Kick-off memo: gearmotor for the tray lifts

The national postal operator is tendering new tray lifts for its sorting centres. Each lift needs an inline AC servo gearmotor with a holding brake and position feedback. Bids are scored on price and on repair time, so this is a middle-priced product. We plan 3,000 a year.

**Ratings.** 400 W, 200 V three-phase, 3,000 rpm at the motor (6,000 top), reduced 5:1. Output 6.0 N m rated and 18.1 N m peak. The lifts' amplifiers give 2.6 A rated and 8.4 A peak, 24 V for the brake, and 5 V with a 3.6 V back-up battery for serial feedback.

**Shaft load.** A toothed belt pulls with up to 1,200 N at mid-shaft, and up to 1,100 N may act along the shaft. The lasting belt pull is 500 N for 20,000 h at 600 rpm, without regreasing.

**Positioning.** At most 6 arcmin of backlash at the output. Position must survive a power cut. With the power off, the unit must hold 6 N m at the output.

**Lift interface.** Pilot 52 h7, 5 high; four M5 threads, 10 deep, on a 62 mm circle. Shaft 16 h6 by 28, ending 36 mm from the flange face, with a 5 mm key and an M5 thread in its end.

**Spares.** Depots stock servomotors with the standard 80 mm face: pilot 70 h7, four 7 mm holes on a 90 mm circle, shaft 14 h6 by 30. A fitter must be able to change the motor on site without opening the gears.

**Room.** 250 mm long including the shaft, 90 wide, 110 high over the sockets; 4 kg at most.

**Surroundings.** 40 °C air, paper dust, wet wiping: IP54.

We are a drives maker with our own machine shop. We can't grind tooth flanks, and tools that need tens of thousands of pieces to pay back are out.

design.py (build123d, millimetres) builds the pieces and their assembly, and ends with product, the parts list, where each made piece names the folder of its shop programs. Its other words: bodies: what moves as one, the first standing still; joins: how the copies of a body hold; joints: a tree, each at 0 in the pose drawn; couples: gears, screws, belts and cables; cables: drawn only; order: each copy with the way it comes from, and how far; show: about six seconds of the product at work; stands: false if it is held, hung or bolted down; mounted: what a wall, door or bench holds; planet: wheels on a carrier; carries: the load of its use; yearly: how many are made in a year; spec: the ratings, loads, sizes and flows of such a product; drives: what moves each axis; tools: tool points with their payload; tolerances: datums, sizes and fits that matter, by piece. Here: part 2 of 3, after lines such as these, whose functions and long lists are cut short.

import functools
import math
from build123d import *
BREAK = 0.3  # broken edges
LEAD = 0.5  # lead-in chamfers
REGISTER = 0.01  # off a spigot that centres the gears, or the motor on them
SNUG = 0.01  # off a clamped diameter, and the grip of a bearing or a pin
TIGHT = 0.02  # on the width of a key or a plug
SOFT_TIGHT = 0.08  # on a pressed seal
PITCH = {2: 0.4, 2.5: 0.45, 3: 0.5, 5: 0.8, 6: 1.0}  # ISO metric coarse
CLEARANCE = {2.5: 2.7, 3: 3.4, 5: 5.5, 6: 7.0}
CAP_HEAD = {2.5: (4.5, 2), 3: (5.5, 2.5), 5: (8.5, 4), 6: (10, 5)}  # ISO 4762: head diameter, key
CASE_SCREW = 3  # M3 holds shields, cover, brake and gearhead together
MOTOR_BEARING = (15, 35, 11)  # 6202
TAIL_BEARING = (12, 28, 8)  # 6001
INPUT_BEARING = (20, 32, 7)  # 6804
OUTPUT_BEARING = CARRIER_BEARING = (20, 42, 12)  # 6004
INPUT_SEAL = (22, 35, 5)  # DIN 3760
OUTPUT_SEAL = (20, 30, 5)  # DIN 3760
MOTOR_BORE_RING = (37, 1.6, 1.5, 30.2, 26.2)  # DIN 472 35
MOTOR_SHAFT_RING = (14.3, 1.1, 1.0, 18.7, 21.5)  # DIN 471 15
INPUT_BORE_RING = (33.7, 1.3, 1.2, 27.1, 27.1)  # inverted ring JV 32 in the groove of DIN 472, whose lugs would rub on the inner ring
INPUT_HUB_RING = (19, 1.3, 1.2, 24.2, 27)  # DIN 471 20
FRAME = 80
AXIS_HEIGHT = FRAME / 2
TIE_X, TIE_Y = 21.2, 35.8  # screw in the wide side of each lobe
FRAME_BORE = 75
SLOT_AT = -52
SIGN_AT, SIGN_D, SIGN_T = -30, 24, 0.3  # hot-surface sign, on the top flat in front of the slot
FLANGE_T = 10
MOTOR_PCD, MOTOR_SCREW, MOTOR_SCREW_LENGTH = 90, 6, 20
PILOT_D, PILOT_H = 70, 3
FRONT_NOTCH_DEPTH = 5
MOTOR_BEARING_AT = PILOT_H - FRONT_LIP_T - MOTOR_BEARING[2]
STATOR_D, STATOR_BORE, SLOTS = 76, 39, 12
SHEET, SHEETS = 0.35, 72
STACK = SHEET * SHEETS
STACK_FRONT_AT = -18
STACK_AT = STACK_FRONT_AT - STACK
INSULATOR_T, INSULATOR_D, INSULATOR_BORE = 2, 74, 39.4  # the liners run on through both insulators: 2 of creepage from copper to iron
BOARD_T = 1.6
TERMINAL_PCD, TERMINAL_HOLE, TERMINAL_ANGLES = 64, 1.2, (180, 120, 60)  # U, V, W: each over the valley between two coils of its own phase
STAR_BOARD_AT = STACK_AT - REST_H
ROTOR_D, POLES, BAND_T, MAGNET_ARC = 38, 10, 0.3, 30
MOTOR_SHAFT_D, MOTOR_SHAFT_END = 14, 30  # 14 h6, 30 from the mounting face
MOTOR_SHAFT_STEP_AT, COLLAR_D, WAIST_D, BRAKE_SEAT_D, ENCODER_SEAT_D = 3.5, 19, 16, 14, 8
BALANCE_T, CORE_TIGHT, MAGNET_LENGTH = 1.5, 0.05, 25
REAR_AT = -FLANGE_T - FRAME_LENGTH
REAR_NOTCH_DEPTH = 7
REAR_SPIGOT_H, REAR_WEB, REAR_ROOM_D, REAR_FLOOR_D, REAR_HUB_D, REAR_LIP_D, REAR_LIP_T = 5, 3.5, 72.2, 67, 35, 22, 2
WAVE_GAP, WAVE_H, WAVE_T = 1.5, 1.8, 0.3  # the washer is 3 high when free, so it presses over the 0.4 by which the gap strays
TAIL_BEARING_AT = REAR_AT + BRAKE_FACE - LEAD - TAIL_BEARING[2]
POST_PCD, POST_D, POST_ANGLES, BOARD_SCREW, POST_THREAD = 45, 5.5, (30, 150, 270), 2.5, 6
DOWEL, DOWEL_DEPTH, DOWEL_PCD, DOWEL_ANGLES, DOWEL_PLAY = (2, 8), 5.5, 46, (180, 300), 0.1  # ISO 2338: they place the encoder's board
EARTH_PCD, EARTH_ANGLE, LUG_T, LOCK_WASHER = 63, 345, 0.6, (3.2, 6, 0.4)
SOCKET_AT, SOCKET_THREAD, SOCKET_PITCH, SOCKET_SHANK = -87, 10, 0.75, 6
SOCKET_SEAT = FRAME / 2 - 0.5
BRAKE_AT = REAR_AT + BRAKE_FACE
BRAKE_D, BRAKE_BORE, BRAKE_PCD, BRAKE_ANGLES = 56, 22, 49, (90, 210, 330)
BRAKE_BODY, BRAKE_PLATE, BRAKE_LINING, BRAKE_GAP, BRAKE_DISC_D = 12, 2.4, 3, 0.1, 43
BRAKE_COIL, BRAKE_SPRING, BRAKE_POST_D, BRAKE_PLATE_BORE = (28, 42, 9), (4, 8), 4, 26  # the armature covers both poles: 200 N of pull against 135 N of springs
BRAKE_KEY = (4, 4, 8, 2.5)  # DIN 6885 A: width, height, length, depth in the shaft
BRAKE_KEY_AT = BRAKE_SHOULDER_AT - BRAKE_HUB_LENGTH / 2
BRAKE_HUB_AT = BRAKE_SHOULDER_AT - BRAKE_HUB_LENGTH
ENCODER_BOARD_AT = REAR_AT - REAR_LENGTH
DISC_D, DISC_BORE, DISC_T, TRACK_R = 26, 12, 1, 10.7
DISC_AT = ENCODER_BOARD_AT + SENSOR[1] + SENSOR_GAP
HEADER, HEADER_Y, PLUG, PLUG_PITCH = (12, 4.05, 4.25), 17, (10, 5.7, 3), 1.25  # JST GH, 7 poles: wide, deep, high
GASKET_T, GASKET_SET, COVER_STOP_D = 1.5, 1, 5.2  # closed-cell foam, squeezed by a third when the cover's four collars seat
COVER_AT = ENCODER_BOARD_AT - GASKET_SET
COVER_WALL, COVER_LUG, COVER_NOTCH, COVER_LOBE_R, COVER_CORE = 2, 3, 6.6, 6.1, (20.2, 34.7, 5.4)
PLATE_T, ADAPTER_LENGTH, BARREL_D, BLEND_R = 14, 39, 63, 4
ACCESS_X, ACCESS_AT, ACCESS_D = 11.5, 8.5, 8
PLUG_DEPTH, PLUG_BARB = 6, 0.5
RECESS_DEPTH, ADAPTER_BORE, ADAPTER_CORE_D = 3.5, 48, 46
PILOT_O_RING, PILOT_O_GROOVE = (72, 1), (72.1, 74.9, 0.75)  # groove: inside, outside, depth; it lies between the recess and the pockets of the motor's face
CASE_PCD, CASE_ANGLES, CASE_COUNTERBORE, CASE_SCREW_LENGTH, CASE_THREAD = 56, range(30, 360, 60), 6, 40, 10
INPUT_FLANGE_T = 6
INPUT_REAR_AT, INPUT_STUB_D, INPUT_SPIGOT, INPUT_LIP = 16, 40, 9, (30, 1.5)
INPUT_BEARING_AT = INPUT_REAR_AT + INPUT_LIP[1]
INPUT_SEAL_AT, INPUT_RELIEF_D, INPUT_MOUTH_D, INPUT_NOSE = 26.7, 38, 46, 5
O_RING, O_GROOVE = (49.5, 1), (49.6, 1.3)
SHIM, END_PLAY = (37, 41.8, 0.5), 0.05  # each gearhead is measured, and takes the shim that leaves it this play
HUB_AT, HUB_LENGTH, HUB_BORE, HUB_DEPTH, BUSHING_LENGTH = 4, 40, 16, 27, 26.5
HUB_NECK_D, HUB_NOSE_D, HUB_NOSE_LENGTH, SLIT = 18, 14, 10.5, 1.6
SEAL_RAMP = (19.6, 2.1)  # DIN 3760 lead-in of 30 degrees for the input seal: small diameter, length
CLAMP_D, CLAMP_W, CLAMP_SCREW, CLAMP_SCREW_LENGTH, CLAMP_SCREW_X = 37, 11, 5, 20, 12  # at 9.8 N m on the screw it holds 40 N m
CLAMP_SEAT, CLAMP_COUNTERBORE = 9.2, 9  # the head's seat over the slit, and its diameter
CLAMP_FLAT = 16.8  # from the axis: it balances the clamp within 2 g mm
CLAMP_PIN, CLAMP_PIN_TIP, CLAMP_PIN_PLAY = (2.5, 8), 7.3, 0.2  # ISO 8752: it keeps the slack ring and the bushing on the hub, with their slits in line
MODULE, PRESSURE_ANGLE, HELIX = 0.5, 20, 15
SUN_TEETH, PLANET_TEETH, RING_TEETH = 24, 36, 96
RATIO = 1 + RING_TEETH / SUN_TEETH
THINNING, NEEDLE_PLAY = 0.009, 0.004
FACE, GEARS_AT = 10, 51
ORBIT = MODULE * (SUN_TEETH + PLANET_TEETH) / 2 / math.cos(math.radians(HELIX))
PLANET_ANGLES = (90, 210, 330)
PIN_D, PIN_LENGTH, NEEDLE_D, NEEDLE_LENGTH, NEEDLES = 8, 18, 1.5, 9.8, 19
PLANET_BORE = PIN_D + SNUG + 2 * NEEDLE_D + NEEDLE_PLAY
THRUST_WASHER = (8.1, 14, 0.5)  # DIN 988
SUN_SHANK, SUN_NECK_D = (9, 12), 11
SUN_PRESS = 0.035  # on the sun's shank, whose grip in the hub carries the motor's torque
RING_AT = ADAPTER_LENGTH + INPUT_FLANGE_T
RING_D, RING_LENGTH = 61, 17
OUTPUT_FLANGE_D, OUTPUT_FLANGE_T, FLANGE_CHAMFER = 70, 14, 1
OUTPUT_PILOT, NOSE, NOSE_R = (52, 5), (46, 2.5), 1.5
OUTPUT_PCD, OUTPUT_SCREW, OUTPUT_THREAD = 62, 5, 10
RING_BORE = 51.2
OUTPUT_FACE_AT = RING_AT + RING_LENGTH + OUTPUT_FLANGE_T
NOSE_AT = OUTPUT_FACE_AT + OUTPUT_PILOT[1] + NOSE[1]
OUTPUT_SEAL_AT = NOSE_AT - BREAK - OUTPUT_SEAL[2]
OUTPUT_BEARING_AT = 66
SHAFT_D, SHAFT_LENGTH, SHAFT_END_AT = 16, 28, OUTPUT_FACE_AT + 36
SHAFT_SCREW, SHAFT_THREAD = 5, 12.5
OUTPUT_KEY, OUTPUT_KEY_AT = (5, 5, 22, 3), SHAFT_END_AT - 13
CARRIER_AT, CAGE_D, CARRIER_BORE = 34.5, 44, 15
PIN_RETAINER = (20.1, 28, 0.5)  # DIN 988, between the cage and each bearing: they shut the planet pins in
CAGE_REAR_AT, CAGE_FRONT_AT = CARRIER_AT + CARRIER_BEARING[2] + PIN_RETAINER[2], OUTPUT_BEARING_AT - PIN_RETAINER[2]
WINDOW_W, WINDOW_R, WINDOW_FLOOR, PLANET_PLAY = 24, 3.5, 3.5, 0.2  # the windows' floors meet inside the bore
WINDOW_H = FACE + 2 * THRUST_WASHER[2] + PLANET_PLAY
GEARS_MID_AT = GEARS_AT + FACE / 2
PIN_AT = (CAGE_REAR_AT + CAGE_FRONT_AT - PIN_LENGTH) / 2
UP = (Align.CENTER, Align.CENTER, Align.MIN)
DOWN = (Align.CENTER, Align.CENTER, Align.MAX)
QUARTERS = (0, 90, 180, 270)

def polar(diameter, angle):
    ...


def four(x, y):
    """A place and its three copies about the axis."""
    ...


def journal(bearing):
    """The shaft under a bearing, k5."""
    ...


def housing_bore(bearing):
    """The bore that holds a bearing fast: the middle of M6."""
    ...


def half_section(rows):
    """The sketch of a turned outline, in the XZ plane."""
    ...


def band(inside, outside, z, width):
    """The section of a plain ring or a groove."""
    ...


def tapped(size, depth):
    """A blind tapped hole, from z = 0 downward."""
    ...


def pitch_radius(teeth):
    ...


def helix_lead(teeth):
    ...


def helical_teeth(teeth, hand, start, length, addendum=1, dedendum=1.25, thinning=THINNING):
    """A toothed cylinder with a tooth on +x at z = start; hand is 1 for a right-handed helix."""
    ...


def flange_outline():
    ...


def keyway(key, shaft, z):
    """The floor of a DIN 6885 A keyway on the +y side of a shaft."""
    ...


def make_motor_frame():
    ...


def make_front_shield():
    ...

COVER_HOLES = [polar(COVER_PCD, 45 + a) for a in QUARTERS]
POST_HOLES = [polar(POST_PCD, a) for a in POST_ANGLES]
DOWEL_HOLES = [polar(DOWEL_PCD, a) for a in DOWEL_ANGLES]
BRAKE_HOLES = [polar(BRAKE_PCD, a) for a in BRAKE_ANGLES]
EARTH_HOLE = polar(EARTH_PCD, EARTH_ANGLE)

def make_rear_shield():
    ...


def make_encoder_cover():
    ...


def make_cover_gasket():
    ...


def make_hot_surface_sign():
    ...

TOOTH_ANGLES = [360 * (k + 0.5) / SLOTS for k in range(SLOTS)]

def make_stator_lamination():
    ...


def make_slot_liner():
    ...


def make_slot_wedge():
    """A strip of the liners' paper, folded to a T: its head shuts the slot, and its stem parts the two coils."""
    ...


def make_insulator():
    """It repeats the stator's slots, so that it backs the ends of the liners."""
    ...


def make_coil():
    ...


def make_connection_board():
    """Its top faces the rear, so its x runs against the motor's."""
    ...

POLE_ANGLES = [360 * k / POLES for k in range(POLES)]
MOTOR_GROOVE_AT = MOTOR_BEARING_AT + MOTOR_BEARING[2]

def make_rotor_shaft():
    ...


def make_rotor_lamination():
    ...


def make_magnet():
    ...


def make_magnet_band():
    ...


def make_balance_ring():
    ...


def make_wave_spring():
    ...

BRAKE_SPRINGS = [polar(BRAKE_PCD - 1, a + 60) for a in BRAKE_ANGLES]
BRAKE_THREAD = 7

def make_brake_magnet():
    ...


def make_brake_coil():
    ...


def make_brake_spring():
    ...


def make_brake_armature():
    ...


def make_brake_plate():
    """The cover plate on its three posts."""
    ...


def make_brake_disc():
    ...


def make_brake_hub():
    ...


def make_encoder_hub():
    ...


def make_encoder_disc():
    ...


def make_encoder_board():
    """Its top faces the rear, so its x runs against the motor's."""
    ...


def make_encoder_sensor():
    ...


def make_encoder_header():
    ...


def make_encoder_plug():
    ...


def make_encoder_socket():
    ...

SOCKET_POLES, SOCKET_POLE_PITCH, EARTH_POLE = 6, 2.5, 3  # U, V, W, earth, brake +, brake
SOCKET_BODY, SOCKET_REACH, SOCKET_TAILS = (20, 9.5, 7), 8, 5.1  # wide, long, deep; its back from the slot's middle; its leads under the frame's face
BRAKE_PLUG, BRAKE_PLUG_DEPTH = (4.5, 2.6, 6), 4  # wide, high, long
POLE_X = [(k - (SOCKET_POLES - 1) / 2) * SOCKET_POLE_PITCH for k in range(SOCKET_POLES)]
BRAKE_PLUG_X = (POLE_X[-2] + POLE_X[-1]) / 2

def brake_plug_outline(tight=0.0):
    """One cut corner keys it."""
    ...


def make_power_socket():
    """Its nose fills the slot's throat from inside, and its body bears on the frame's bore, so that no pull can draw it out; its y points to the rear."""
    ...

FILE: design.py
def make_brake_plug():
    with BuildPart() as plug:
        extrude(brake_plug_outline(TIGHT), BRAKE_PLUG[2], dir=(0, 0, -1))
    return plug.part


LUG_LENGTH = 8


def make_earth_lug():
    with BuildPart() as lug:
        with BuildSketch():
            Circle(CAP_HEAD[CASE_SCREW][0] / 2)
            Rectangle(LUG_LENGTH, 2.4, align=(Align.MIN, Align.CENTER))
        extrude(amount=LUG_T)
        with Locations((LUG_LENGTH, 0, 0)):
            Box(3.5, 2.4, 2.4, align=(Align.MAX, Align.CENTER, Align.MIN))
        Hole(CASE_SCREW / 2 + 0.1)
    return lug.part


# ======================================================================== gearhead: housings

CASE_HOLES = [polar(CASE_PCD, a) for a in CASE_ANGLES]
ADAPTER_OUTSIDE = [(FRAME * 1.5, 0), (FRAME * 1.5, PLATE_T), (BARREL_D, PLATE_T, -BLEND_R), (BARREL_D, ADAPTER_LENGTH, LEAD)]
ADAPTER_INSIDE = [(ADAPTER_BORE, ADAPTER_LENGTH, LEAD), (ADAPTER_BORE, RECESS_DEPTH, BREAK), (PILOT_D, RECESS_DEPTH), (PILOT_D, 0, LEAD)]


def make_adapter():
    with BuildPart() as adapter:
        extrude(flange_outline(), PLATE_T)
        chamfer(adapter.edges().filter_by(Plane.XY), LEAD)
        Cylinder(BARREL_D / 2 + BLEND_R + 1, ADAPTER_LENGTH, align=UP)
        revolve(half_section(ADAPTER_OUTSIDE + ADAPTER_INSIDE), Axis.Z, mode=Mode.INTERSECT)
        revolve(band(*PILOT_O_GROOVE[:2], 0, PILOT_O_GROOVE[2]), Axis.Z, mode=Mode.SUBTRACT)
        with PolarLocations(MOTOR_PCD / 2, 4, 45):
            Hole(MOTOR_SCREW / 2)
        with Locations(*CASE_HOLES):
            Hole(CLEARANCE[CASE_SCREW] / 2)
            Cylinder(CASE_COUNTERBORE / 2, PLATE_T, align=UP, mode=Mode.SUBTRACT)
        with Locations(Pos(ACCESS_X, 0, ACCESS_AT) * Rot(-90, 0, 0)):
            Cylinder(ACCESS_D / 2, FRAME, align=UP, mode=Mode.SUBTRACT)
    return adapter.part


def make_access_plug():
    stem = ACCESS_D - BREAK
    with BuildPart() as plug:
        revolve(half_section([(0, -PLUG_DEPTH), (stem, -PLUG_DEPTH, LEAD), (stem, 0), (ACCESS_D + 1.5, 0), (ACCESS_D + 1.5, 0.6, BREAK), (ACCESS_D - 3, 0.6),
                              (ACCESS_D - 3, 1 - PLUG_DEPTH), (0, 1 - PLUG_DEPTH)]), Axis.Z)
        for z in (-PLUG_DEPTH / 4, -0.6 * PLUG_DEPTH):
            revolve(half_section([(stem, z), (ACCESS_D + PLUG_BARB, z), (stem, z - 1.2)]), Axis.Z)
    return plug.part


def input_z(station):
    return station - ADAPTER_LENGTH


INPUT_FRONT = INPUT_FLANGE_T + INPUT_NOSE
SHIM_AT = CARRIER_AT - END_PLAY - SHIM[2]
INPUT_MOUTH_Z = input_z(CARRIER_AT + CARRIER_BEARING[2] - LEAD)
INPUT_GROOVE_Z = input_z(INPUT_BEARING_AT + INPUT_BEARING[2])
O_GROOVE_Z = INPUT_FLANGE_T + LEAD
INPUT_OUTSIDE = [
    (INPUT_STUB_D, input_z(INPUT_REAR_AT), LEAD), (INPUT_STUB_D, -INPUT_SPIGOT, -1), (ADAPTER_BORE - REGISTER, -INPUT_SPIGOT, LEAD), (ADAPTER_BORE - REGISTER, 0),
    (BARREL_D, 0, BREAK), (BARREL_D, INPUT_FLANGE_T, FLANGE_CHAMFER), (RING_BORE - REGISTER, INPUT_FLANGE_T), (RING_BORE - REGISTER, INPUT_FRONT, BREAK)]
INPUT_INSIDE = [
    (INPUT_MOUTH_D, INPUT_FRONT, BREAK), (INPUT_MOUTH_D, INPUT_MOUTH_Z), (housing_bore(CARRIER_BEARING), INPUT_MOUTH_Z, LEAD),
    (housing_bore(CARRIER_BEARING), input_z(SHIM_AT)), (INPUT_RELIEF_D, input_z(SHIM_AT)), (INPUT_RELIEF_D, input_z(SHIM_AT) - 1.5), (INPUT_SEAL[1], input_z(SHIM_AT) - 1.5, LEAD),
    (INPUT_SEAL[1], input_z(INPUT_SEAL_AT)), (housing_bore(INPUT_BEARING), input_z(INPUT_SEAL_AT), BREAK), (housing_bore(INPUT_BEARING), input_z(INPUT_BEARING_AT)),
    (INPUT_LIP[0], input_z(INPUT_BEARING_AT)), (INPUT_LIP[0], input_z(INPUT_REAR_AT), BREAK)]


def make_input_housing():
    with BuildPart() as housing:
        revolve(half_section(INPUT_OUTSIDE + INPUT_INSIDE), Axis.Z)
        revolve(band(O_GROOVE[0], BARREL_D, O_GROOVE_Z, O_GROOVE[1]), Axis.Z, mode=Mode.SUBTRACT)
        revolve(band(INPUT_LIP[0], INPUT_BORE_RING[0], INPUT_GROOVE_Z, INPUT_BORE_RING[1]), Axis.Z, mode=Mode.SUBTRACT)
        with Locations(*CASE_HOLES):
            Hole(CLEARANCE[CASE_SCREW] / 2)
    return housing.part


RING_TIP_D = 2 * (pitch_radius(RING_TEETH) - MODULE)
RING_ROOT_D = 2 * (pitch_radius(RING_TEETH) + 1.25 * MODULE)
TEETH_Z = GEARS_AT - RING_AT
OUTPUT_FACE_Z, OUTPUT_BEARING_Z, NOSE_Z = OUTPUT_FACE_AT - RING_AT, OUTPUT_BEARING_AT - RING_AT, NOSE_AT - RING_AT
RING_OUTSIDE = [
    (RING_D, 0, BREAK), (RING_D, RING_LENGTH, -1), (OUTPUT_FLANGE_D, RING_LENGTH, FLANGE_CHAMFER), (OUTPUT_FLANGE_D, OUTPUT_FACE_Z, FLANGE_CHAMFER),
    (OUTPUT_PILOT[0], OUTPUT_FACE_Z), (OUTPUT_PILOT[0], OUTPUT_FACE_Z + OUTPUT_PILOT[1], LEAD), (NOSE[0], OUTPUT_FACE_Z + OUTPUT_PILOT[1], -0.5), (NOSE[0], NOSE_Z, -NOSE_R)]
RING_INSIDE = [
    (OUTPUT_SEAL[1], NOSE_Z, BREAK), (OUTPUT_SEAL[1], OUTPUT_BEARING_Z + OUTPUT_BEARING[2]), (housing_bore(OUTPUT_BEARING), OUTPUT_BEARING_Z + OUTPUT_BEARING[2]),
    (housing_bore(OUTPUT_BEARING), OUTPUT_BEARING_Z, LEAD), (RING_TIP_D, OUTPUT_BEARING_Z), (RING_TIP_D, TEETH_Z), (RING_BORE, TEETH_Z), (RING_BORE, 0, LEAD)]


def make_ring_housing():
    with BuildPart() as housing:
        revolve(half_section(RING_OUTSIDE + RING_INSIDE), Axis.Z)
        revolve(band(OUTPUT_BEARING[1] + 2, RING_BORE, TEETH_Z + FACE, OUTPUT_BEARING_Z - TEETH_Z - FACE), Axis.Z, mode=Mode.SUBTRACT)  # the cutter's run-out
        gaps = helical_teeth(RING_TEETH, 1, TEETH_Z - 1, FACE + 2, addendum=1.25, dedendum=1.2, thinning=-THINNING)
        add(gaps.rotate(Axis.Z, -360 * (FACE / 2 + 1) / helix_lead(RING_TEETH)), mode=Mode.SUBTRACT)
        with Locations(*[Pos(x, y, 0) * Rot(180, 0, 0) for x, y in CASE_HOLES]):
            add(tapped(CASE_SCREW, CASE_THREAD), mode=Mode.SUBTRACT)
        with Locations(*[(*polar(OUTPUT_PCD, a), OUTPUT_FACE_Z) for a in QUARTERS]):
            add(tapped(OUTPUT_SCREW, OUTPUT_THREAD), mode=Mode.SUBTRACT)
    return housing.part


# ======================================================================== gearhead: what turns

HUB_SHOULDER = INPUT_BEARING_AT + INPUT_BEARING[2] - HUB_AT
HUB_GROOVE_Z = INPUT_BEARING_AT - INPUT_HUB_RING[1] - HUB_AT
HUB_SLIT_LENGTH = CLAMP_W + LEAD
HUB_NOSE_Z = HUB_LENGTH - HUB_NOSE_LENGTH
HUB_TRACK_END = HUB_NOSE_Z - SEAL_RAMP[1]
HUB_OUTSIDE = [
    (HUB_NECK_D - SNUG, 0, BREAK), (HUB_NECK_D - SNUG, CLAMP_W), (journal(INPUT_BEARING), CLAMP_W, BREAK), (journal(INPUT_BEARING), HUB_SHOULDER),
    (INPUT_SEAL[0], HUB_SHOULDER, BREAK), (INPUT_SEAL[0], HUB_TRACK_END), (SEAL_RAMP[0], HUB_NOSE_Z), (HUB_NOSE_D, HUB_NOSE_Z, -0.5), (HUB_NOSE_D, HUB_LENGTH, LEAD)]
HUB_INSIDE = [(SUN_SHANK[0], HUB_LENGTH, LEAD), (SUN_SHANK[0], HUB_DEPTH), (HUB_BORE, HUB_DEPTH, -0.5), (HUB_BORE, 0, BREAK)]


CLAMP_PIN_AXIS = Pos(0, 0, CLAMP_W / 2) * Rot(0, -90, 0)  # outward, opposite the screw
CLAMP_PIN_HOLE = CLAMP_PIN[0] + CLAMP_PIN_PLAY


def make_input_hub():
    with BuildPart() as hub:
        revolve(half_section(HUB_OUTSIDE + HUB_INSIDE), Axis.Z)
        revolve(band(INPUT_HUB_RING[0], INPUT_SEAL[0], HUB_GROOVE_Z, INPUT_HUB_RING[1]), Axis.Z, mode=Mode.SUBTRACT)
        with Locations(CLAMP_PIN_AXIS):
            Cylinder(CLAMP_PIN_HOLE / 2, CLAMP_D, align=UP, mode=Mode.SUBTRACT)
        Box(CLAMP_D, SLIT, HUB_SLIT_LENGTH, align=UP, mode=Mode.SUBTRACT)
    return hub.part


BUSHING_OUTSIDE = [(HUB_BORE - SNUG, 0, BREAK), (HUB_BORE - SNUG, BUSHING_LENGTH, BREAK)]
BUSHING_INSIDE = [(MOTOR_SHAFT_D, BUSHING_LENGTH, BREAK), (MOTOR_SHAFT_D, 0, BREAK)]


def make_adapter_bushing():
    with BuildPart() as bushing:
        revolve(half_section(BUSHING_OUTSIDE + BUSHING_INSIDE), Axis.Z)
        with Locations(CLAMP_PIN_AXIS):
            Cylinder(CLAMP_PIN_HOLE / 2, HUB_BORE, align=UP, mode=Mode.SUBTRACT)
        Box(HUB_BORE, SLIT, BUSHING_LENGTH, align=(Align.MIN, Align.CENTER, Align.MIN), mode=Mode.SUBTRACT)
    return bushing.part


CLAMP_OUTSIDE = [(CLAMP_D, 0, LEAD), (CLAMP_D, CLAMP_W, LEAD)]
CLAMP_INSIDE = [(HUB_NECK_D, CLAMP_W, BREAK), (HUB_NECK_D, 0, BREAK)]


def make_clamp_ring():
    with BuildPart() as ring:
        revolve(half_section(CLAMP_OUTSIDE + CLAMP_INSIDE), Axis.Z)
        Box(CLAMP_D, SLIT, CLAMP_W, align=(Align.MIN, Align.CENTER, Align.MIN), mode=Mode.SUBTRACT)
        with Locations((-CLAMP_FLAT, 0, 0)):
            Box(CLAMP_D, CLAMP_D, CLAMP_W, align=(Align.MAX, Align.CENTER, Align.MIN), mode=Mode.SUBTRACT)
        with Locations(CLAMP_PIN_AXIS):
            Cylinder(CLAMP_PIN[0] / 2, CLAMP_D, align=UP, mode=Mode.SUBTRACT)
        with Locations(Pos(CLAMP_SCREW_X, CLAMP_SEAT, CLAMP_W / 2) * Rot(-90, 0, 0)):
            Cylinder(CLAMP_COUNTERBORE / 2, CLAMP_D, align=UP, mode=Mode.SUBTRACT)
        with Locations(Pos(CLAMP_SCREW_X, 0, CLAMP_W / 2) * Rot(-90, 0, 0)):
            Cylinder(CLEARANCE[CLAMP_SCREW] / 2, CLAMP_D, align=UP, mode=Mode.SUBTRACT)
            Cylinder(CLAMP_SCREW / 2, CLAMP_D, align=DOWN, mode=Mode.SUBTRACT)
    return ring.part


def tip_diameter(teeth):
    return 2 * (pitch_radius(teeth) + MODULE)


SUN_NECK = GEARS_AT - HUB_AT - HUB_LENGTH
SUN_BLANK = [(0, -SUN_NECK - SUN_SHANK[1]), (SUN_SHANK[0] + SUN_PRESS, -SUN_NECK - SUN_SHANK[1], LEAD), (SUN_SHANK[0] + SUN_PRESS, -SUN_NECK), (SUN_NECK_D, -SUN_NECK), (SUN_NECK_D, 0),
             (tip_diameter(SUN_TEETH), 0, BREAK), (tip_diameter(SUN_TEETH), FACE, BREAK), (0, FACE)]


def make_sun_gear():
    with BuildPart() as sun:
        revolve(half_section(SUN_BLANK), Axis.Z)
        with BuildPart(mode=Mode.SUBTRACT):  # the tooth gaps
            with Locations((0, 0, -1)):
                Cylinder(tip_diameter(SUN_TEETH), FACE + 2, align=UP)
            add(helical_teeth(SUN_TEETH, -1, -1, FACE + 2, addendum=1.2).rotate(Axis.Z, 360 / helix_lead(SUN_TEETH)), mode=Mode.SUBTRACT)
    return sun.part


PLANET_OUTSIDE = [(tip_diameter(PLANET_TEETH), 0, BREAK), (tip_diameter(PLANET_TEETH), FACE, BREAK)]
PLANET_INSIDE = [(PLANET_BORE, FACE, BREAK), (PLANET_BORE, 0, BREAK)]


def make_planet_gear():
    with BuildPart() as planet:
        revolve(half_section(PLANET_OUTSIDE + PLANET_INSIDE), Axis.Z)
        add(helical_teeth(PLANET_TEETH, 1, -1, FACE + 2, addendum=1.2).rotate(Axis.Z, -360 / helix_lead(PLANET_TEETH)), mode=Mode.INTERSECT)
    return planet.part


def carrier_z(station):
    return station - CARRIER_AT


CARRIER_LENGTH = carrier_z(SHAFT_END_AT)
CAGE_REAR, CAGE_FRONT = carrier_z(CAGE_REAR_AT), carrier_z(CAGE_FRONT_AT)
CARRIER_BORE_DEPTH = carrier_z(GEARS_AT + FACE + 1)
PIN_HOLES = [polar(2 * ORBIT, a) for a in PLANET_ANGLES]
CARRIER_OUTSIDE = [
    (journal(CARRIER_BEARING), 0, LEAD), (journal(CARRIER_BEARING), CAGE_REAR), (CAGE_D, CAGE_REAR, LEAD), (CAGE_D, CAGE_FRONT, LEAD),
    (journal(OUTPUT_BEARING), CAGE_FRONT), (journal(OUTPUT_BEARING), CARRIER_LENGTH - SHAFT_LENGTH, LEAD),
    (SHAFT_D, CARRIER_LENGTH - SHAFT_LENGTH, -0.5), (SHAFT_D, CARRIER_LENGTH, 0.8), (0, CARRIER_LENGTH)]
CARRIER_INSIDE = [(0, CARRIER_BORE_DEPTH), (CARRIER_BORE, CARRIER_BORE_DEPTH), (CARRIER_BORE, 0, LEAD)]


def make_output_carrier():
    with BuildPart() as carrier:
        revolve(half_section(CARRIER_OUTSIDE + CARRIER_INSIDE), Axis.Z)
        for angle in PLANET_ANGLES:
            outward = Vector(*polar(2, angle))
            with BuildSketch(Plane(origin=outward * WINDOW_FLOOR + Vector(0, 0, carrier_z(GEARS_MID_AT)), x_dir=(0, 0, 1), z_dir=outward)):
                RectangleRounded(WINDOW_H, WINDOW_W, WINDOW_R)
            extrude(amount=CAGE_D / 2, mode=Mode.SUBTRACT)
        with Locations(*[(x, y, CAGE_REAR) for x, y in PIN_HOLES]):
            Cylinder(PIN_D / 2, CARRIER_LENGTH, align=UP, mode=Mode.SUBTRACT)
            Cone(PIN_D / 2 + BREAK, PIN_D / 2, BREAK, align=UP, mode=Mode.SUBTRACT)
        extrude(keyway(OUTPUT_KEY, SHAFT_D, carrier_z(OUTPUT_KEY_AT)), OUTPUT_KEY[1], mode=Mode.SUBTRACT)
        with Locations((0, 0, CARRIER_LENGTH)):
            add(tapped(SHAFT_SCREW, SHAFT_THREAD), mode=Mode.SUBTRACT)
    return carrier.part


# ======================================================================== standard parts

def make_cap_screw(size, length):
    head, key = CAP_HEAD[size]
    with BuildPart() as screw:
        revolve(half_section([(0, -length), (size, -length, 0.12 * size), (size, 0), (head, 0), (head, size, 0.1 * size), (0, size)]), Axis.Z)
        with BuildSketch(Plane.XY.offset(size)):
            RegularPolygon(key / 2, 6, major_radius=False)
        extrude(amount=-0.55 * size, mode=Mode.SUBTRACT)
    return screw.part


def ring_parting(bearing):
    return bearing[0] + 0.32 * (bearing[1] - bearing[0])


def make_inner_ring(bearing):
    with BuildPart() as ring:
        revolve(half_section([(bearing[0], 0, BREAK), (ring_parting(bearing), 0), (ring_parting(bearing), bearing[2]), (bearing[0], bearing[2], BREAK)]), Axis.Z)
    return ring.part


def make_outer_ring(bearing):
    bore, outside, width = bearing
    inside, land = ring_parting(bearing) + 0.2, bore + 0.72 * (outside - bore)
    with BuildPart() as ring:
        revolve(half_section([(inside, BREAK), (land, BREAK), (land, 0), (outside, 0, BREAK), (outside, width, BREAK), (land, width), (land, width - BREAK), (inside, width - BREAK)]), Axis.Z)
    return ring.part


def make_lip_seal(seal):
    """Open toward the grease at z = 0."""
    bore, outside, width = seal[0], seal[1] + SOFT_TIGHT, seal[2]
    with BuildPart() as lip:
        revolve(half_section([(outside - 2, 0), (outside, 0, BREAK), (outside, width, BREAK), (bore + 1, width), (bore + 1, width - 1.5), (bore, 1.6), (bore, 1.2),
                              (bore + 1, 0.6), (bore + 3, 0.6), (bore + 3, width - 1.2), (outside - 2, width - 1.2)]), Axis.Z)
    return lip.part


def make_retaining_ring(ring):
    groove, _, thickness, edge, lug = ring
    with BuildPart() as clip:
        revolve(band(*sorted((groove, lug)), 0, thickness), Axis.Z)
        Box(9, FRAME, thickness, align=(Align.CENTER, Align.MIN, Align.MIN), mode=Mode.INTERSECT)
        revolve(band(*sorted((groove, edge)), 0, thickness), Axis.Z)
        Box(3, FRAME, thickness, align=(Align.CENTER, Align.MIN, Align.MIN), mode=Mode.SUBTRACT)
        with Locations(*[polar((groove + lug) / 2, 90 + side * math.degrees(6 / ((groove + lug) / 2))) for side in (-1, 1)]):
            Hole(0.75)
    return clip.part


def make_washer(washer):
    with BuildPart() as disc:
        revolve(band(washer[0], washer[1], 0, washer[2]), Axis.Z)
    return disc.part


def make_toothed_washer(washer):
    with BuildPart() as disc:
        add(make_washer(washer))
        with PolarLocations(washer[1] / 2, 6):
            Box(1.6, 1, washer[2], align=UP, mode=Mode.SUBTRACT)
    return disc.part


def make_pin(diameter, length, edge):
    with BuildPart() as pin:
        revolve(half_section([(0, 0), (diameter, 0, edge), (diameter, length, edge), (0, length)]), Axis.Z)
    return pin.part


def make_spring_pin(diameter, length):
    """As fitted; it is 0.35 thicker when free."""
    with BuildPart() as pin:
        revolve(half_section([(0.6 * diameter, 0), (diameter + TIGHT, 0, 0.2), (diameter + TIGHT, length, 0.2), (0.6 * diameter, length)]), Axis.Z)
        Box(diameter, 0.2, length, align=(Align.MIN, Align.CENTER, Align.MIN), mode=Mode.SUBTRACT)
    return pin.part


def make_key(key):
    """Its underside lies on y = 0."""
    with BuildPart() as feather:
        extrude(keyway((key[0] + TIGHT, *key[1:]), 2 * key[3], 0), key[1])
    return feather.part


def make_o_ring(size):
    with BuildPart() as ring:
        Torus((size[0] + size[1]) / 2, size[1] / 2)
    return ring.part


# ======================================================================== assembly

def at(station, x=0, y=0):
    """A piece's place, with its z along the product's axis."""
    return Location(Plane(origin=(station, x, AXIS_HEIGHT + y), x_dir=(0, 1, 0), z_dir=(1, 0, 0)))


def reversed_at(station, x=0, y=0):
    """The same, facing the rear."""
    return at(station, x, y) * Rot(0, 180, 0)


def upright_at(station, x, y):
    """The same, with its z upward."""
    return at(station, x, y) * Rot(-90, 0, 0)


SUN_TURN = 180 / SUN_TEETH + 360 * FACE / 2 / helix_lead(SUN_TEETH)  # at mid-face a gap of the sun meets each planet's tooth
PLANET_TURN = -360 * FACE / 2 / helix_lead(PLANET_TEETH)
NEEDLE_PLACES = [polar(PLANET_BORE - NEEDLE_D, 360 * k / NEEDLES) for k in range(NEEDLES)]
MOTOR_HOLES = [polar(MOTOR_PCD, 45 + a) for a in QUARTERS]
LUG_TURN = EARTH_ANGLE + 98  # along the rim, toward the socket
EARTH_AT = REAR_AT + REAR_SPIGOT_H
SOCKET_BACK, TAILS_Y = SLOT_AT - SOCKET_REACH, FRAME / 2 - SOCKET_TAILS

if __name__ == "__main__":
    stator_lamination, rotor_lamination, liner, insulator, coil, magnet = make_stator_lamination(), make_rotor_lamination(), make_slot_liner(), make_insulator(), make_coil(), make_magnet()
    planet, needle, planet_pin, thrust_washer = make_planet_gear(), make_pin(NEEDLE_D, NEEDLE_LENGTH, 0.15), make_pin(PIN_D + SNUG, PIN_LENGTH, BREAK), make_washer(THRUST_WASHER)
    short_screw, shield_screw, case_screw = make_cap_screw(CASE_SCREW, 8), make_cap_screw(CASE_SCREW, 12), make_cap_screw(CASE_SCREW, CASE_SCREW_LENGTH)
    rear_screw, board_screw, motor_screw, brake_spring = make_cap_screw(CASE_SCREW, 18), make_cap_screw(BOARD_SCREW, 6), make_cap_screw(MOTOR_SCREW, MOTOR_SCREW_LENGTH), make_brake_spring()
    balance_ring, wedge, pin_retainer, dowel = make_balance_ring(), make_slot_wedge(), make_washer(PIN_RETAINER), make_pin(DOWEL[0] + SNUG, DOWEL[1], 0.2)
    assembly = Compound(children=[
        at(RING_AT) * make_ring_housing(),  # Ring housing-1
        at(CARRIER_AT) * make_output_carrier(),  # Output carrier-1
        at(OUTPUT_KEY_AT, 0, SHAFT_D / 2 - OUTPUT_KEY[3]) * make_key(OUTPUT_KEY),  # Output key-1
        at(OUTPUT_BEARING_AT) * make_inner_ring(OUTPUT_BEARING),  # Output bearing inner-1
        at(OUTPUT_BEARING_AT) * make_outer_ring(OUTPUT_BEARING),  # Output bearing outer-1
        at(CARRIER_AT) * make_inner_ring(CARRIER_BEARING),  # Carrier bearing inner-1
        at(CARRIER_AT) * make_outer_ring(CARRIER_BEARING),  # Carrier bearing outer-1
        at(SHIM_AT) * make_washer(SHIM),  # Bearing shim-1
        at(OUTPUT_SEAL_AT) * make_lip_seal(OUTPUT_SEAL),  # Output seal-1
        *[at(GEARS_AT, x, y) * Rot(0, 0, a + PLANET_TURN) * planet for (x, y), a in zip(PIN_HOLES, PLANET_ANGLES)],  # Planet gear
        *[at(PIN_AT, x, y) * planet_pin for x, y in PIN_HOLES],  # Planet pin
        *[place * pin_retainer for place in (at(CAGE_FRONT_AT), reversed_at(CAGE_REAR_AT))],  # Pin retainer
        *[at(GEARS_MID_AT - NEEDLE_LENGTH / 2, x + u, y + v) * needle for x, y in PIN_HOLES for u, v in NEEDLE_PLACES],  # Needle
        *[place(GEARS_MID_AT + side * (WINDOW_H / 2 - THRUST_WASHER[2]), x, y) * thrust_washer for x, y in PIN_HOLES for place, side in ((reversed_at, -1), (at, 1))],  # Thrust washer
        at(GEARS_AT) * Rot(0, 0, SUN_TURN) * make_sun_gear(),  # Sun gear-1
        at(HUB_AT) * make_input_hub(),  # Input hub-1
        at(HUB_AT) * make_adapter_bushing(),  # Adapter bushing-1
        at(HUB_AT) * make_clamp_ring(),  # Clamp ring-1
        upright_at(HUB_AT + CLAMP_W / 2, CLAMP_SCREW_X, CLAMP_SEAT) * make_cap_screw(CLAMP_SCREW, CLAMP_SCREW_LENGTH),  # Clamp screw-1
        at(HUB_AT, -CLAMP_PIN_TIP) * CLAMP_PIN_AXIS * make_spring_pin(*CLAMP_PIN),  # Clamp pin-1
        at(ADAPTER_LENGTH) * make_input_housing(),  # Input housing-1
        at(INPUT_BEARING_AT) * make_inner_ring(INPUT_BEARING),  # Input bearing inner-1
        at(INPUT_BEARING_AT) * make_outer_ring(INPUT_BEARING),  # Input bearing outer-1
        at(INPUT_BEARING_AT + INPUT_BEARING[2]) * make_retaining_ring(INPUT_BORE_RING),  # Input bore circlip-1
        reversed_at(INPUT_BEARING_AT) * make_retaining_ring(INPUT_HUB_RING),  # Input hub circlip-1
        reversed_at(INPUT_SEAL_AT + INPUT_SEAL[2]) * make_lip_seal(INPUT_SEAL),  # Input seal-1
        at(ADAPTER_LENGTH + O_GROOVE_Z + O_GROOVE[1] / 2) * make_o_ring(O_RING),  # Case O-ring-1
        at(PILOT_O_GROOVE[2] / 2) * make_o_ring(PILOT_O_RING),  # Pilot O-ring-1
        at(0) * make_adapter(),  # Adapter-1
        *[reversed_at(PLATE_T, x, y) * case_screw for x, y in CASE_HOLES],  # Case screw
        upright_at(ACCESS_AT, ACCESS_X, FRAME / 2) * make_access_plug(),  # Access plug-1
        *[reversed_at(-FLANGE_T, x, y) * motor_screw for x, y in MOTOR_HOLES],  # Motor screw
        at(REAR_AT) * make_motor_frame(),  # Motor frame-1
        upright_at(SIGN_AT, 0, FRAME / 2) * make_hot_surface_sign(),  # Hot-surface sign-1
        at(0) * make_front_shield(),  # Front shield-1
        *[at(-FRONT_NOTCH_DEPTH, x, y) * shield_screw for x, y in four(TIE_X, TIE_Y)],  # Front shield screw
        at(REAR_AT) * make_rear_shield(),  # Rear shield-1
        *[reversed_at(ENCODER_BOARD_AT + REAR_NOTCH_DEPTH, x, y) * rear_screw for x, y in four(TIE_X, TIE_Y)],  # Rear shield screw
        *[at(STACK_AT + k * SHEET) * stator_lamination for k in range(SHEETS)],  # Stator lamination
        *[at(STACK_AT - INSULATOR_T) * Rot(0, 0, a) * liner for a in TOOTH_ANGLES],  # Slot liner
        *[at(STACK_AT - INSULATOR_T) * Rot(0, 0, a) * wedge for a in TOOTH_ANGLES],  # Slot wedge
        *[place * insulator for place in (reversed_at(STACK_AT), at(STACK_FRONT_AT))],  # Insulator
        *[at(STACK_AT + STACK / 2) * Rot(0, 0, a) * coil for a in TOOTH_ANGLES],  # Stator coil
        reversed_at(STAR_BOARD_AT) * make_connection_board(),  # Connection board-1
        upright_at(SLOT_AT, 0, FRAME / 2) * make_power_socket(),  # Power socket-1
        at(SOCKET_BACK + BRAKE_PLUG_DEPTH, BRAKE_PLUG_X, TAILS_Y) * make_brake_plug(),  # Brake plug-1
        at(EARTH_AT, *EARTH_HOLE) * Rot(0, 0, LUG_TURN) * make_earth_lug(),  # Earth lug-1
        at(EARTH_AT + LUG_T, *EARTH_HOLE) * make_toothed_washer(LOCK_WASHER),  # Earth lock washer-1
        at(EARTH_AT + LUG_T + LOCK_WASHER[2], *EARTH_HOLE) * make_cap_screw(CASE_SCREW, 5),  # Earth screw-1
        at(0) * make_rotor_shaft(),  # Rotor shaft-1
        *[at(STACK_FRONT_AT - (k + 1) * SHEET) * rotor_lamination for k in range(SHEETS)],  # Rotor lamination
        *[at(STACK_FRONT_AT - MAGNET_LENGTH) * Rot(0, 0, a) * magnet for a in POLE_ANGLES],  # Rotor magnet
        at(STACK_AT) * make_magnet_band(),  # Magnet band-1
        *[place * balance_ring for place in (reversed_at(STACK_AT), at(STACK_FRONT_AT))],  # Balance ring
        at(MOTOR_BEARING_AT) * make_inner_ring(MOTOR_BEARING),  # Motor bearing inner-1
        at(MOTOR_BEARING_AT) * make_outer_ring(MOTOR_BEARING),  # Motor bearing outer-1
        reversed_at(MOTOR_BEARING_AT) * make_retaining_ring(MOTOR_BORE_RING),  # Motor bore circlip-1
        at(MOTOR_GROOVE_AT) * make_retaining_ring(MOTOR_SHAFT_RING),  # Motor shaft circlip-1
        at(TAIL_BEARING_AT) * make_inner_ring(TAIL_BEARING),  # Tail bearing inner-1
        at(TAIL_BEARING_AT) * make_outer_ring(TAIL_BEARING),  # Tail bearing outer-1
        at(TAIL_BEARING_AT - WAVE_GAP) * make_wave_spring(),  # Wave spring-1
        at(BRAKE_AT) * make_brake_magnet(),  # Brake magnet-1

        at(BRAKE_AT + BRAKE_BODY - BRAKE_COIL[2]) * make_brake_coil(),  # Brake coil-1
        *[at(BRAKE_AT + BRAKE_BODY - BRAKE_SPRING[1], x, y) * brake_spring for x, y in BRAKE_SPRINGS],  # Brake spring
        at(BRAKE_AT + BRAKE_BODY) * make_brake_armature(),  # Brake armature-1
        at(BRAKE_AT + BRAKE_BODY) * make_brake_plate(),  # Brake plate-1
        at(BRAKE_AT + BRAKE_BODY + BRAKE_PLATE + BRAKE_GAP) * make_brake_disc(),  # Brake disc-1
        at(BRAKE_HUB_AT) * make_brake_hub(),  # Brake hub-1
        at(BRAKE_KEY_AT, 0, BRAKE_SEAT_D / 2 - BRAKE_KEY[3]) * make_key(BRAKE_KEY),  # Brake key-1
        *[reversed_at(BRAKE_AT - REAR_WEB, x, y) * short_screw for x, y in BRAKE_HOLES],  # Brake screw
        at(DISC_AT) * make_encoder_hub(),  # Encoder hub-1
        at(DISC_AT) * make_encoder_disc(),  # Encoder disc-1
        reversed_at(DISC_AT) * short_screw,  # Encoder screw-1
        *[reversed_at(ENCODER_BOARD_AT + DOWEL_DEPTH, x, y) * dowel for x, y in DOWEL_HOLES],  # Board dowel
        reversed_at(ENCODER_BOARD_AT) * make_encoder_board(),  # Encoder board-1
        at(ENCODER_BOARD_AT, 0, -TRACK_R) * make_encoder_sensor(),  # Encoder sensor-1
        reversed_at(ENCODER_BOARD_AT - BOARD_T, 0, HEADER_Y) * make_encoder_header(),  # Encoder header-1
        reversed_at(ENCODER_BOARD_AT - BOARD_T - HEADER[2] / 2, 0, HEADER_Y + 1 - HEADER[1] / 2) * make_encoder_plug(),  # Encoder plug-1
        *[reversed_at(ENCODER_BOARD_AT - BOARD_T, x, y) * board_screw for x, y in POST_HOLES],  # Board screw
        upright_at(SOCKET_AT, 0, SOCKET_SEAT) * make_encoder_socket(),  # Encoder socket-1
        at(ENCODER_BOARD_AT - GASKET_T) * make_cover_gasket(),  # Cover gasket-1
        at(COVER_AT) * make_encoder_cover(),  # Encoder cover-1
        *[reversed_at(COVER_AT - COVER_LUG, x, y) * short_screw for x, y in COVER_HOLES],  # Cover screw
    ])


# ======================================================================== product

def point(station, x=0, y=0):
    return [station, x, AXIS_HEIGHT + y]


def copies(name, count, first=1):
    return [f"{name}-{k}" for k in range(first, first + count)]


def made(name, material, finish):
    return {name: {"folder": name.lower().replace(" ", "_"), "material": material, "finish": finish}}


def bought(name, material, finish, **more):
    return {"bought": name, "material": material, "finish": finish, **more}


def bearing(name, sold_as, **more):
    return {f"{name} bearing {ring}": {"bought": sold_as, **more} for ring in ("inner", "outer")}


def circlip(name):
    return bought(name, "spring steel", "blackened steel", flexible=True)


def brake_part(material, finish, grams, **more):
    return bought("spring-applied holding brake 24 V 7 W 1.6 N m, 56 x 20", material, finish, grams=grams, **more)


def put(names, way=None, travel=0, **more):
    return {"put": [names] if isinstance(names, str) else names, **({"from": way, "travel": travel} if way else {}), **more}


def lead(diameter, colour, *places):
    return {"d": diameter, "finish": f"{colour} plastic", "through": [["housing", point(*place), way] for place, way in places]}


def fit(diameter, z, size, **more):
    """The tolerance of a diameter about the piece's axis."""
    return {"at": [diameter / 2, 0, z], "size": size, **more}


def level(diameter, z, within=0.05):
    """The tolerance of a face across the piece's axis."""
    return {"at": [diameter / 2, 0, z], "place": within}


def round_brake(station, diameter, angle, sense):
    """A lead's place in the room between brake and frame, heading round it; sense is 1 toward greater angles."""
    return (station, *polar(diameter, angle)), [0, *polar(2, angle + 90 * sense)]


def tail(pole):
    return (SOCKET_BACK, POLE_X[pole], TAILS_Y), REARWARD


def terminal(phase):
    return (STAR_BOARD_AT - BOARD_T, *polar(TERMINAL_PCD, TERMINAL_ANGLES[phase])), FORWARD


FORWARD, REARWARD, UPWARD, DOWNWARD = [1, 0, 0], [-1, 0, 0], [0, 0, 1], [0, 0, -1]
STATOR_SHEETS, ROTOR_SHEETS = copies("Stator lamination", SHEETS), copies("Rotor lamination", SHEETS)
COILS, LINERS, WEDGES, MAGNETS = copies("Stator coil", SLOTS), copies("Slot liner", SLOTS), copies("Slot wedge", SLOTS), copies("Rotor magnet", POLES)
PLANETS = range(1, len(PLANET_ANGLES) + 1)
NEEDLE_SETS = {k: copies("Needle", NEEDLES, (k - 1) * NEEDLES + 1) for k in PLANETS}
BRAKE = ["Brake magnet-1", "Brake coil-1", *copies("Brake spring", 3), "Brake armature-1", "Brake plate-1", "Brake disc-1"]
ENCODER_CORES = ("red", "black", "orange", "brown", "blue", "white", "green")  # 5 V, ground, battery + and -, serial pair, shield
PLUG_X = [(k - len(ENCODER_CORES) // 2) * PLUG_PITCH for k in range(len(ENCODER_CORES))]
INNER_LANE, OUTER_LANE = BRAKE_D + 6, FRAME_BORE - 5
LUG_END = [EARTH_HOLE[i] + polar(2 * (LUG_LENGTH - 1.5), LUG_TURN)[i] for i in (0, 1)]

product = {
    "name": "Inline AC servo gearmotor, 400 W, 5:1, with holding brake",
    "yearly": 3000,
    "pieces": {
        **made("Ring housing", "alloy steel 42CrMo4", "zinc steel"),
        **made("Output carrier", "alloy steel 42CrMo4", "steel"),
        **made("Planet gear", "case-hardening steel 16MnCr5", "steel"),
        **made("Sun gear", "case-hardening steel 16MnCr5", "steel"),
        **made("Input hub", "alloy steel 42CrMo4", "steel"),
        **made("Adapter bushing", "steel C45", "steel"),
        **made("Clamp ring", "alloy steel 42CrMo4", "blackened steel"),
        **made("Input housing", "aluminium 6061-T6", "aluminium"),
        **made("Adapter", "aluminium 6061-T6", "aluminium"),
        **made("Motor frame", "aluminium 6063-T6", "black paint"),
        **made("Front shield", "aluminium A380", "black paint"),
        **made("Rear shield", "aluminium A380", "black paint"),
        **made("Encoder cover", "PBT-GF30 V0", "black plastic"),
        **made("Cover gasket", "foam", "black rubber"),
        **made("Stator lamination", "electrical steel M270-35A", "steel"),
        **made("Rotor lamination", "electrical steel M270-35A", "steel"),
        **made("Insulator", "PBT-GF30 V0", "white plastic"),
        **made("Rotor shaft", "steel C45", "steel"),
        **made("Balance ring", "brass C360", "brass"),
        **made("Encoder hub", "aluminium 6061-T6", "aluminium"),
        **made("Connection board", "FR4", "green plastic"),
        **made("Encoder board", "FR4", "green plastic"),
        **bearing("Output", "BEARING 6004"),
        **bearing("Carrier", "BEARING 6004"),
        **bearing("Input", "BEARING 6804"),
        **bearing("Motor", "BEARING 6202"),
        **bearing("Tail", "BEARING 6001"),
        "Bearing shim": bought("bearing shim 37 x 42, selected from 0.3 to 0.9 thick in steps of 0.05", "spring steel", "steel"),
        "Planet pin": bought("hardened and ground pin ISO 8734 8 m6 x 18", "bearing steel 100Cr6", "steel"),
        "Pin retainer": bought("hardened shim washer DIN 988 20 x 28 x 0.5", "spring steel", "steel"),
        "Needle": bought("hardened needle roller DIN 5402 1.5 x 9.8", "bearing steel 100Cr6", "steel"),
        "Thrust washer": bought("hardened shim washer DIN 988 8 x 14 x 0.5", "spring steel", "steel"),
        "Output key": bought("parallel key DIN 6885 A 5 x 5 x 22", "steel C45", "steel"),
        "Brake key": bought("parallel key DIN 6885 A 4 x 4 x 8", "steel C45", "steel"),
        "Output seal": bought("radial shaft lip seal 20 x 30 x 5 NBR", "rubber NBR", "black rubber", grams=4),
        "Input seal": bought("radial shaft lip seal 22 x 35 x 5 FKM", "rubber FKM", "black rubber", grams=6),
        "Case O-ring": {"bought": "ORING 49.5x1", "material": "rubber NBR"},
        "Pilot O-ring": {"bought": "ORING 72x1", "material": "rubber FKM"},
        "Input bore circlip": circlip("inverted circlip JV 32 x 1.2"),
        "Input hub circlip": circlip("circlip DIN 471 20 x 1.2"),
        "Motor bore circlip": circlip("circlip DIN 472 35 x 1.5"),
        "Motor shaft circlip": circlip("circlip DIN 471 15 x 1"),
        "Wave spring": bought("bearing preload wave washer 22 x 28 x 0.3, 3 high when free", "spring steel", "blackened steel", flexible=True),
        "Access plug": bought("push-in plug with two barbs for an 8 mm hole", "TPE", "dark grey plastic"),
        "Hot-surface sign": bought("self-adhesive hot-surface sign ISO 7010 W017, printed aluminium, for 150 C", "aluminium", "#f9c800 plastic"),
        "Clamp screw": {"bought": "ISO4762 M5x20"},  # class 12.9
        "Clamp pin": bought("slotted spring pin ISO 8752 2.5 x 8", "spring steel", "blackened steel"),
        "Board dowel": {"bought": "ISO2338 2x8"},
        "Case screw": {"bought": "ISO4762 M3x40"},
        "Motor screw": {"bought": "ISO4762 M6x20", "finish": "blackened steel"},
        "Front shield screw": {"bought": "ISO4762 M3x12", "finish": "blackened steel"},
        "Rear shield screw": {"bought": "ISO4762 M3x18", "finish": "blackened steel"},
        "Cover screw": {"bought": "ISO4762 M3x8", "finish": "blackened steel"},
        "Brake screw": {"bought": "ISO4762 M3x8"},
        "Encoder screw": {"bought": "ISO4762 M3x8"},
        "Earth screw": {"bought": "ISO4762 M3x5"},
        "Board screw": {"bought": "ISO4762 M2.5x6"},
        "Earth lug": bought("crimp ring terminal M3, earth", "copper", "tin"),
        "Earth lock washer": bought("toothed lock washer DIN 6797 A 3.2", "spring steel", "zinc steel"),
        "Slot liner": bought("aramid insulating paper 0.25", "card", "#e8dcb5 plastic", flexible=True),
        "Slot wedge": bought("folded slot wedge and phase separator, aramid insulating paper 0.25", "card", "#e8dcb5 plastic", flexible=True),
        "Stator coil": bought("enamelled copper winding wire 0.6 mm, class F, 62 turns", "copper", "copper", grams=13),
        "Rotor magnet": bought("NdFeB arc magnet N42SH, 25 long", "NdFeB", "nickel", grams=4.6),
        "Magnet band": bought("glass-fibre banding tape, resin-bonded", "glass fibre", "#c8b878 plastic", grams=2),
        "Brake magnet": brake_part("mild steel S235", "zinc steel", 143, threads=[
            {"male": False, "d": CASE_SCREW, "pitch": PITCH[CASE_SCREW], "from": [x, y, 0], "to": [x, y, BRAKE_THREAD]} for x, y in BRAKE_HOLES]),
        "Brake coil": brake_part("copper", "copper", 38),
        "Brake spring": brake_part("spring steel", "steel", 0.3),
        "Brake armature": brake_part("mild steel S235", "zinc steel", 39),
        "Brake plate": brake_part("mild steel S235", "zinc steel", 38),
        "Brake disc": brake_part("phenolic laminate", "#5a4632 plastic", 6),
        "Brake hub": brake_part("steel C45", "blackened steel", 9),
        "Encoder disc": bought("reflective glass code disc 26 mm, absolute encoder", "glass", "chrome", grams=1),
        "Encoder sensor": bought("reflective optical absolute encoder sensor, 24 bit, QFN32, 125 C grade", "epoxy", "black plastic", grams=0.1),
        "Encoder header": bought("JST GH header SM07B-GHS, 7 poles", "PA6", "white plastic", grams=0.3),
        "Encoder plug": bought("JST GH plug GHR-07V, 7 poles, keyed", "PBT-GF30", "white plastic", grams=0.2),
        "Encoder socket": bought("panel socket, 7 poles, keyed, IP67, M10 x 0.75, with leads", "PA6-GF30", "black plastic", grams=8, threads=[
            {"male": True, "d": SOCKET_THREAD, "pitch": SOCKET_PITCH, "from": [0, 0, 0], "to": [0, 0, -SOCKET_SHANK]}]),
        "Power socket": bought("flush power socket, 6 shrouded poles, keyed, earth first, 250 V 10 A", "PBT-GF30 V0", "black plastic", grams=2),
        "Brake plug": bought("crimp plug, 2 poles, keyed, latching, 50 V 1 A", "PBT-GF30 V0", "white plastic", grams=0.1),
    },
    "bodies": {
        "housing": ["Ring housing-1"],
        "carrier": ["Output carrier-1", "Output key-1", "Output bearing inner-1", "Carrier bearing inner-1", *copies("Planet pin", 3), *copies("Pin retainer", 2), *copies("Thrust washer", 6)],
        **{f"planet {k}": [f"Planet gear-{k}", *NEEDLE_SETS[k]] for k in PLANETS},
        "rotor": ["Rotor shaft-1", *ROTOR_SHEETS, *MAGNETS, "Magnet band-1", *copies("Balance ring", 2), "Motor bearing inner-1", "Tail bearing inner-1", "Motor shaft circlip-1",
                  "Brake key-1", "Brake hub-1", "Brake disc-1", "Encoder hub-1", "Encoder disc-1", "Encoder screw-1",
                  "Adapter bushing-1", "Input hub-1", "Clamp ring-1", "Clamp screw-1", "Clamp pin-1", "Input bearing inner-1", "Input hub circlip-1", "Sun gear-1"],
    },
    "joins": [
        ["Output bearing outer-1", "Ring housing-1", "press"], ["Output bearing inner-1", "Output carrier-1", "press"],
        ["Carrier bearing outer-1", "Input housing-1", "press"], ["Carrier bearing inner-1", "Output carrier-1", "press"],
        ["Input bearing outer-1", "Input housing-1", "press"], ["Input bearing inner-1", "Input hub-1", "press"],
        ["Motor bearing outer-1", "Front shield-1", "press"], ["Motor bearing inner-1", "Rotor shaft-1", "press"], ["Tail bearing inner-1", "Rotor shaft-1", "press"],
        ["Output seal-1", "Ring housing-1", "press"], ["Input seal-1", "Input housing-1", "press"], ["Access plug-1", "Adapter-1", "press"],
        ["Output key-1", "Output carrier-1", "press"], ["Brake key-1", "Rotor shaft-1", "press"],
        *[[f"Planet pin-{k}", "Output carrier-1", "press"] for k in PLANETS],
        ["Sun gear-1", "Input hub-1", "press"], ["Brake hub-1", "Rotor shaft-1", "press"], ["Encoder hub-1", "Rotor shaft-1", "press"],
        ["Clamp pin-1", "Clamp ring-1", "press"], *[[pin, "Rear shield-1", "press"] for pin in copies("Board dowel", 2)],
        ["Clamp ring-1", "Input hub-1", "clamp"], ["Input hub-1", "Adapter bushing-1", "clamp"], ["Adapter bushing-1", "Rotor shaft-1", "clamp"],
        ["Input bore circlip-1", "Input housing-1", "snap"], ["Input hub circlip-1", "Input hub-1", "snap"],
        ["Motor bore circlip-1", "Front shield-1", "snap"], ["Motor shaft circlip-1", "Rotor shaft-1", "snap"],
        # The laminations carry a bonding varnish and are baked into stacks; the winding is impregnated with resin.
        *[[a, b, "glue"] for stack in (STATOR_SHEETS, ROTOR_SHEETS) for a, b in zip(stack, stack[1:])],
        *[[sheet, "Motor frame-1", "press"] for sheet in STATOR_SHEETS],  # a shrink fit: the frame is heated and dropped over the whole stack
        *[[sheet, "Rotor shaft-1", "press"] for sheet in ROTOR_SHEETS],
        ["Insulator-1", STATOR_SHEETS[0], "glue"], ["Insulator-2", STATOR_SHEETS[-1], "glue"],
        *[[coil_copy, "Insulator-1", "glue"] for coil_copy in COILS], *[[coil_copy, "Connection board-1", "solder"] for coil_copy in COILS],
        *[[paper, "Insulator-1", "glue"] for paper in LINERS], *[[strip, paper, "glue"] for strip, paper in zip(WEDGES, LINERS)],
        ["Connection board-1", "Insulator-1", "glue"],
        *[[pole, other, "glue"] for pole in MAGNETS for other in ("Balance ring-2", "Magnet band-1")], *[[ring, "Rotor shaft-1", "press"] for ring in copies("Balance ring", 2)],
        ["Encoder screw-1", "Rotor shaft-1", "glue"],  # thread-locking adhesive: the shaft turns and jerks both ways
        ["Encoder disc-1", "Encoder hub-1", "glue"], ["Power socket-1", "Motor frame-1", "glue"], ["Hot-surface sign-1", "Motor frame-1", "glue"],
        ["Encoder sensor-1", "Encoder board-1", "solder"], ["Encoder header-1", "Encoder board-1", "solder"],
        ["Encoder plug-1", "Encoder header-1", "press"], ["Brake plug-1", "Power socket-1", "press"],  # their contacts grip and their own latches lock them
    ],
    "joints": [
        {"name": "output", "type": "hinge", "on": "housing", "moves": "carrier", "at": point(OUTPUT_BEARING_AT + OUTPUT_BEARING[2] / 2), "axis": FORWARD},
        {"name": "rotor", "type": "hinge", "on": "housing", "moves": "rotor", "at": point(MOTOR_BEARING_AT + MOTOR_BEARING[2] / 2), "axis": FORWARD},
        *[{"name": f"planet {k}", "type": "hinge", "on": "carrier", "moves": f"planet {k}", "at": point(GEARS_MID_AT, *PIN_HOLES[k - 1]), "axis": FORWARD} for k in PLANETS],
    ],
    "couples": [
        *[{"follows": f"planet {k}", "drive": "output", "ratio": -RING_TEETH / PLANET_TEETH, "between": [f"Planet gear-{k}", "Ring housing-1"], "planet": True} for k in PLANETS],
        {"follows": "rotor", "drive": "output", "ratio": RATIO, "between": ["Sun gear-1", "Planet gear-1"], "planet": True},
    ],
    # 1.27 N m rated and 3.82 N m peak at the motor, 95% in the gears; 6000 rpm at the motor.
    "drives": [{"joint": "output", "by": ["Stator coil-10", "Rotor magnet-1"], "rated": 6.0, "peak": 18.1, "speed": 7200, "brake": True}],
    "tools": [{"on": "Output carrier-1", "at": point(SHAFT_END_AT - SHAFT_LENGTH / 2), "payload_kg": 122}],
    # Rails, all from the amplifier in its cabinet, which also holds the fuses, the overload trip, safe torque off and the brake's relay and suppressor:
    #   200 V three-phase, 2.6 A rated, 8.4 A peak: power socket U, V, W -> connection board -> twelve coils in star; earth -> lug on the rear shield.
    #   24 V, 0.3 A: power socket -> plug -> brake coil; the springs hold the shaft when it fails.
    #   5 V, 0.15 A, and the 3.6 V battery: encoder socket -> plug -> encoder board; position returns on the RS-485 pair of the same lead.
    "cables": [
        lead(1.2, "red", tail(0), round_brake(SOCKET_BACK - 6, OUTER_LANE, 110, 1), round_brake(SOCKET_BACK - 6, OUTER_LANE, 135, 1),
             round_brake(SOCKET_BACK - 4, TERMINAL_PCD, 158, 1), terminal(0)),
        lead(1.2, "white", tail(1), round_brake(SOCKET_BACK - 8, TERMINAL_PCD, 108, 1), ((SOCKET_BACK, *polar(TERMINAL_PCD, TERMINAL_ANGLES[1])), FORWARD), terminal(1)),
        lead(1.2, "blue", tail(2), round_brake(SOCKET_BACK - 8, INNER_LANE, 76, -1), ((SOCKET_BACK, *polar(TERMINAL_PCD, TERMINAL_ANGLES[2])), FORWARD), terminal(2)),
        # The earth and brake leads lie a quarter turn round the brake, so that the rear shield comes off the shaft before they are undone.
        lead(1.2, "green", tail(EARTH_POLE), *[round_brake(SOCKET_BACK - back, OUTER_LANE, angle, -1) for back, angle in ((9, 72), (10, 45), (10, 20))],
             ((EARTH_AT + 1.8, *LUG_END), [0, *polar(2, LUG_TURN + 180)])),
        *[lead(0.9, "black", ((SOCKET_BACK + BRAKE_PLUG_DEPTH - BRAKE_PLUG[2], x, TAILS_Y), REARWARD),
               *[round_brake(SOCKET_BACK - 6 - k, OUTER_LANE, angle, -1) for angle in (72, 35, 0, -25)],
               ((SOCKET_BACK - 6 - k, *polar(BRAKE_D, -38)), [0, *polar(2, 142)])) for k, x in enumerate(reversed(POLE_X[-2:]))],
        *[lead(0.7, colour, ((SOCKET_AT, 0.7 * x, SOCKET_SEAT - SOCKET_SHANK), DOWNWARD), ((ENCODER_BOARD_AT + 2, x, 27.5), REARWARD),
               ((ENCODER_BOARD_AT - BOARD_T - HEADER[2] / 2, x, HEADER_Y + 1 - HEADER[1] / 2 + PLUG[1]), DOWNWARD)) for colour, x in zip(ENCODER_CORES, PLUG_X)],
    ],
    "order": [
        put("Ring housing-1"),
        put(["Output bearing inner-1", "Output bearing outer-1"], REARWARD, 40),
        # A short dummy pin keeps the needles and washers on each planet.
        *[{"group": f"planet set {k}", "steps": [
            put(f"Planet gear-{k}"), *[put(roller, FORWARD, 15) for roller in NEEDLE_SETS[k]],
            put(f"Thrust washer-{2 * k - 1}", REARWARD, 5), put(f"Thrust washer-{2 * k}", FORWARD, 5)]} for k in PLANETS],
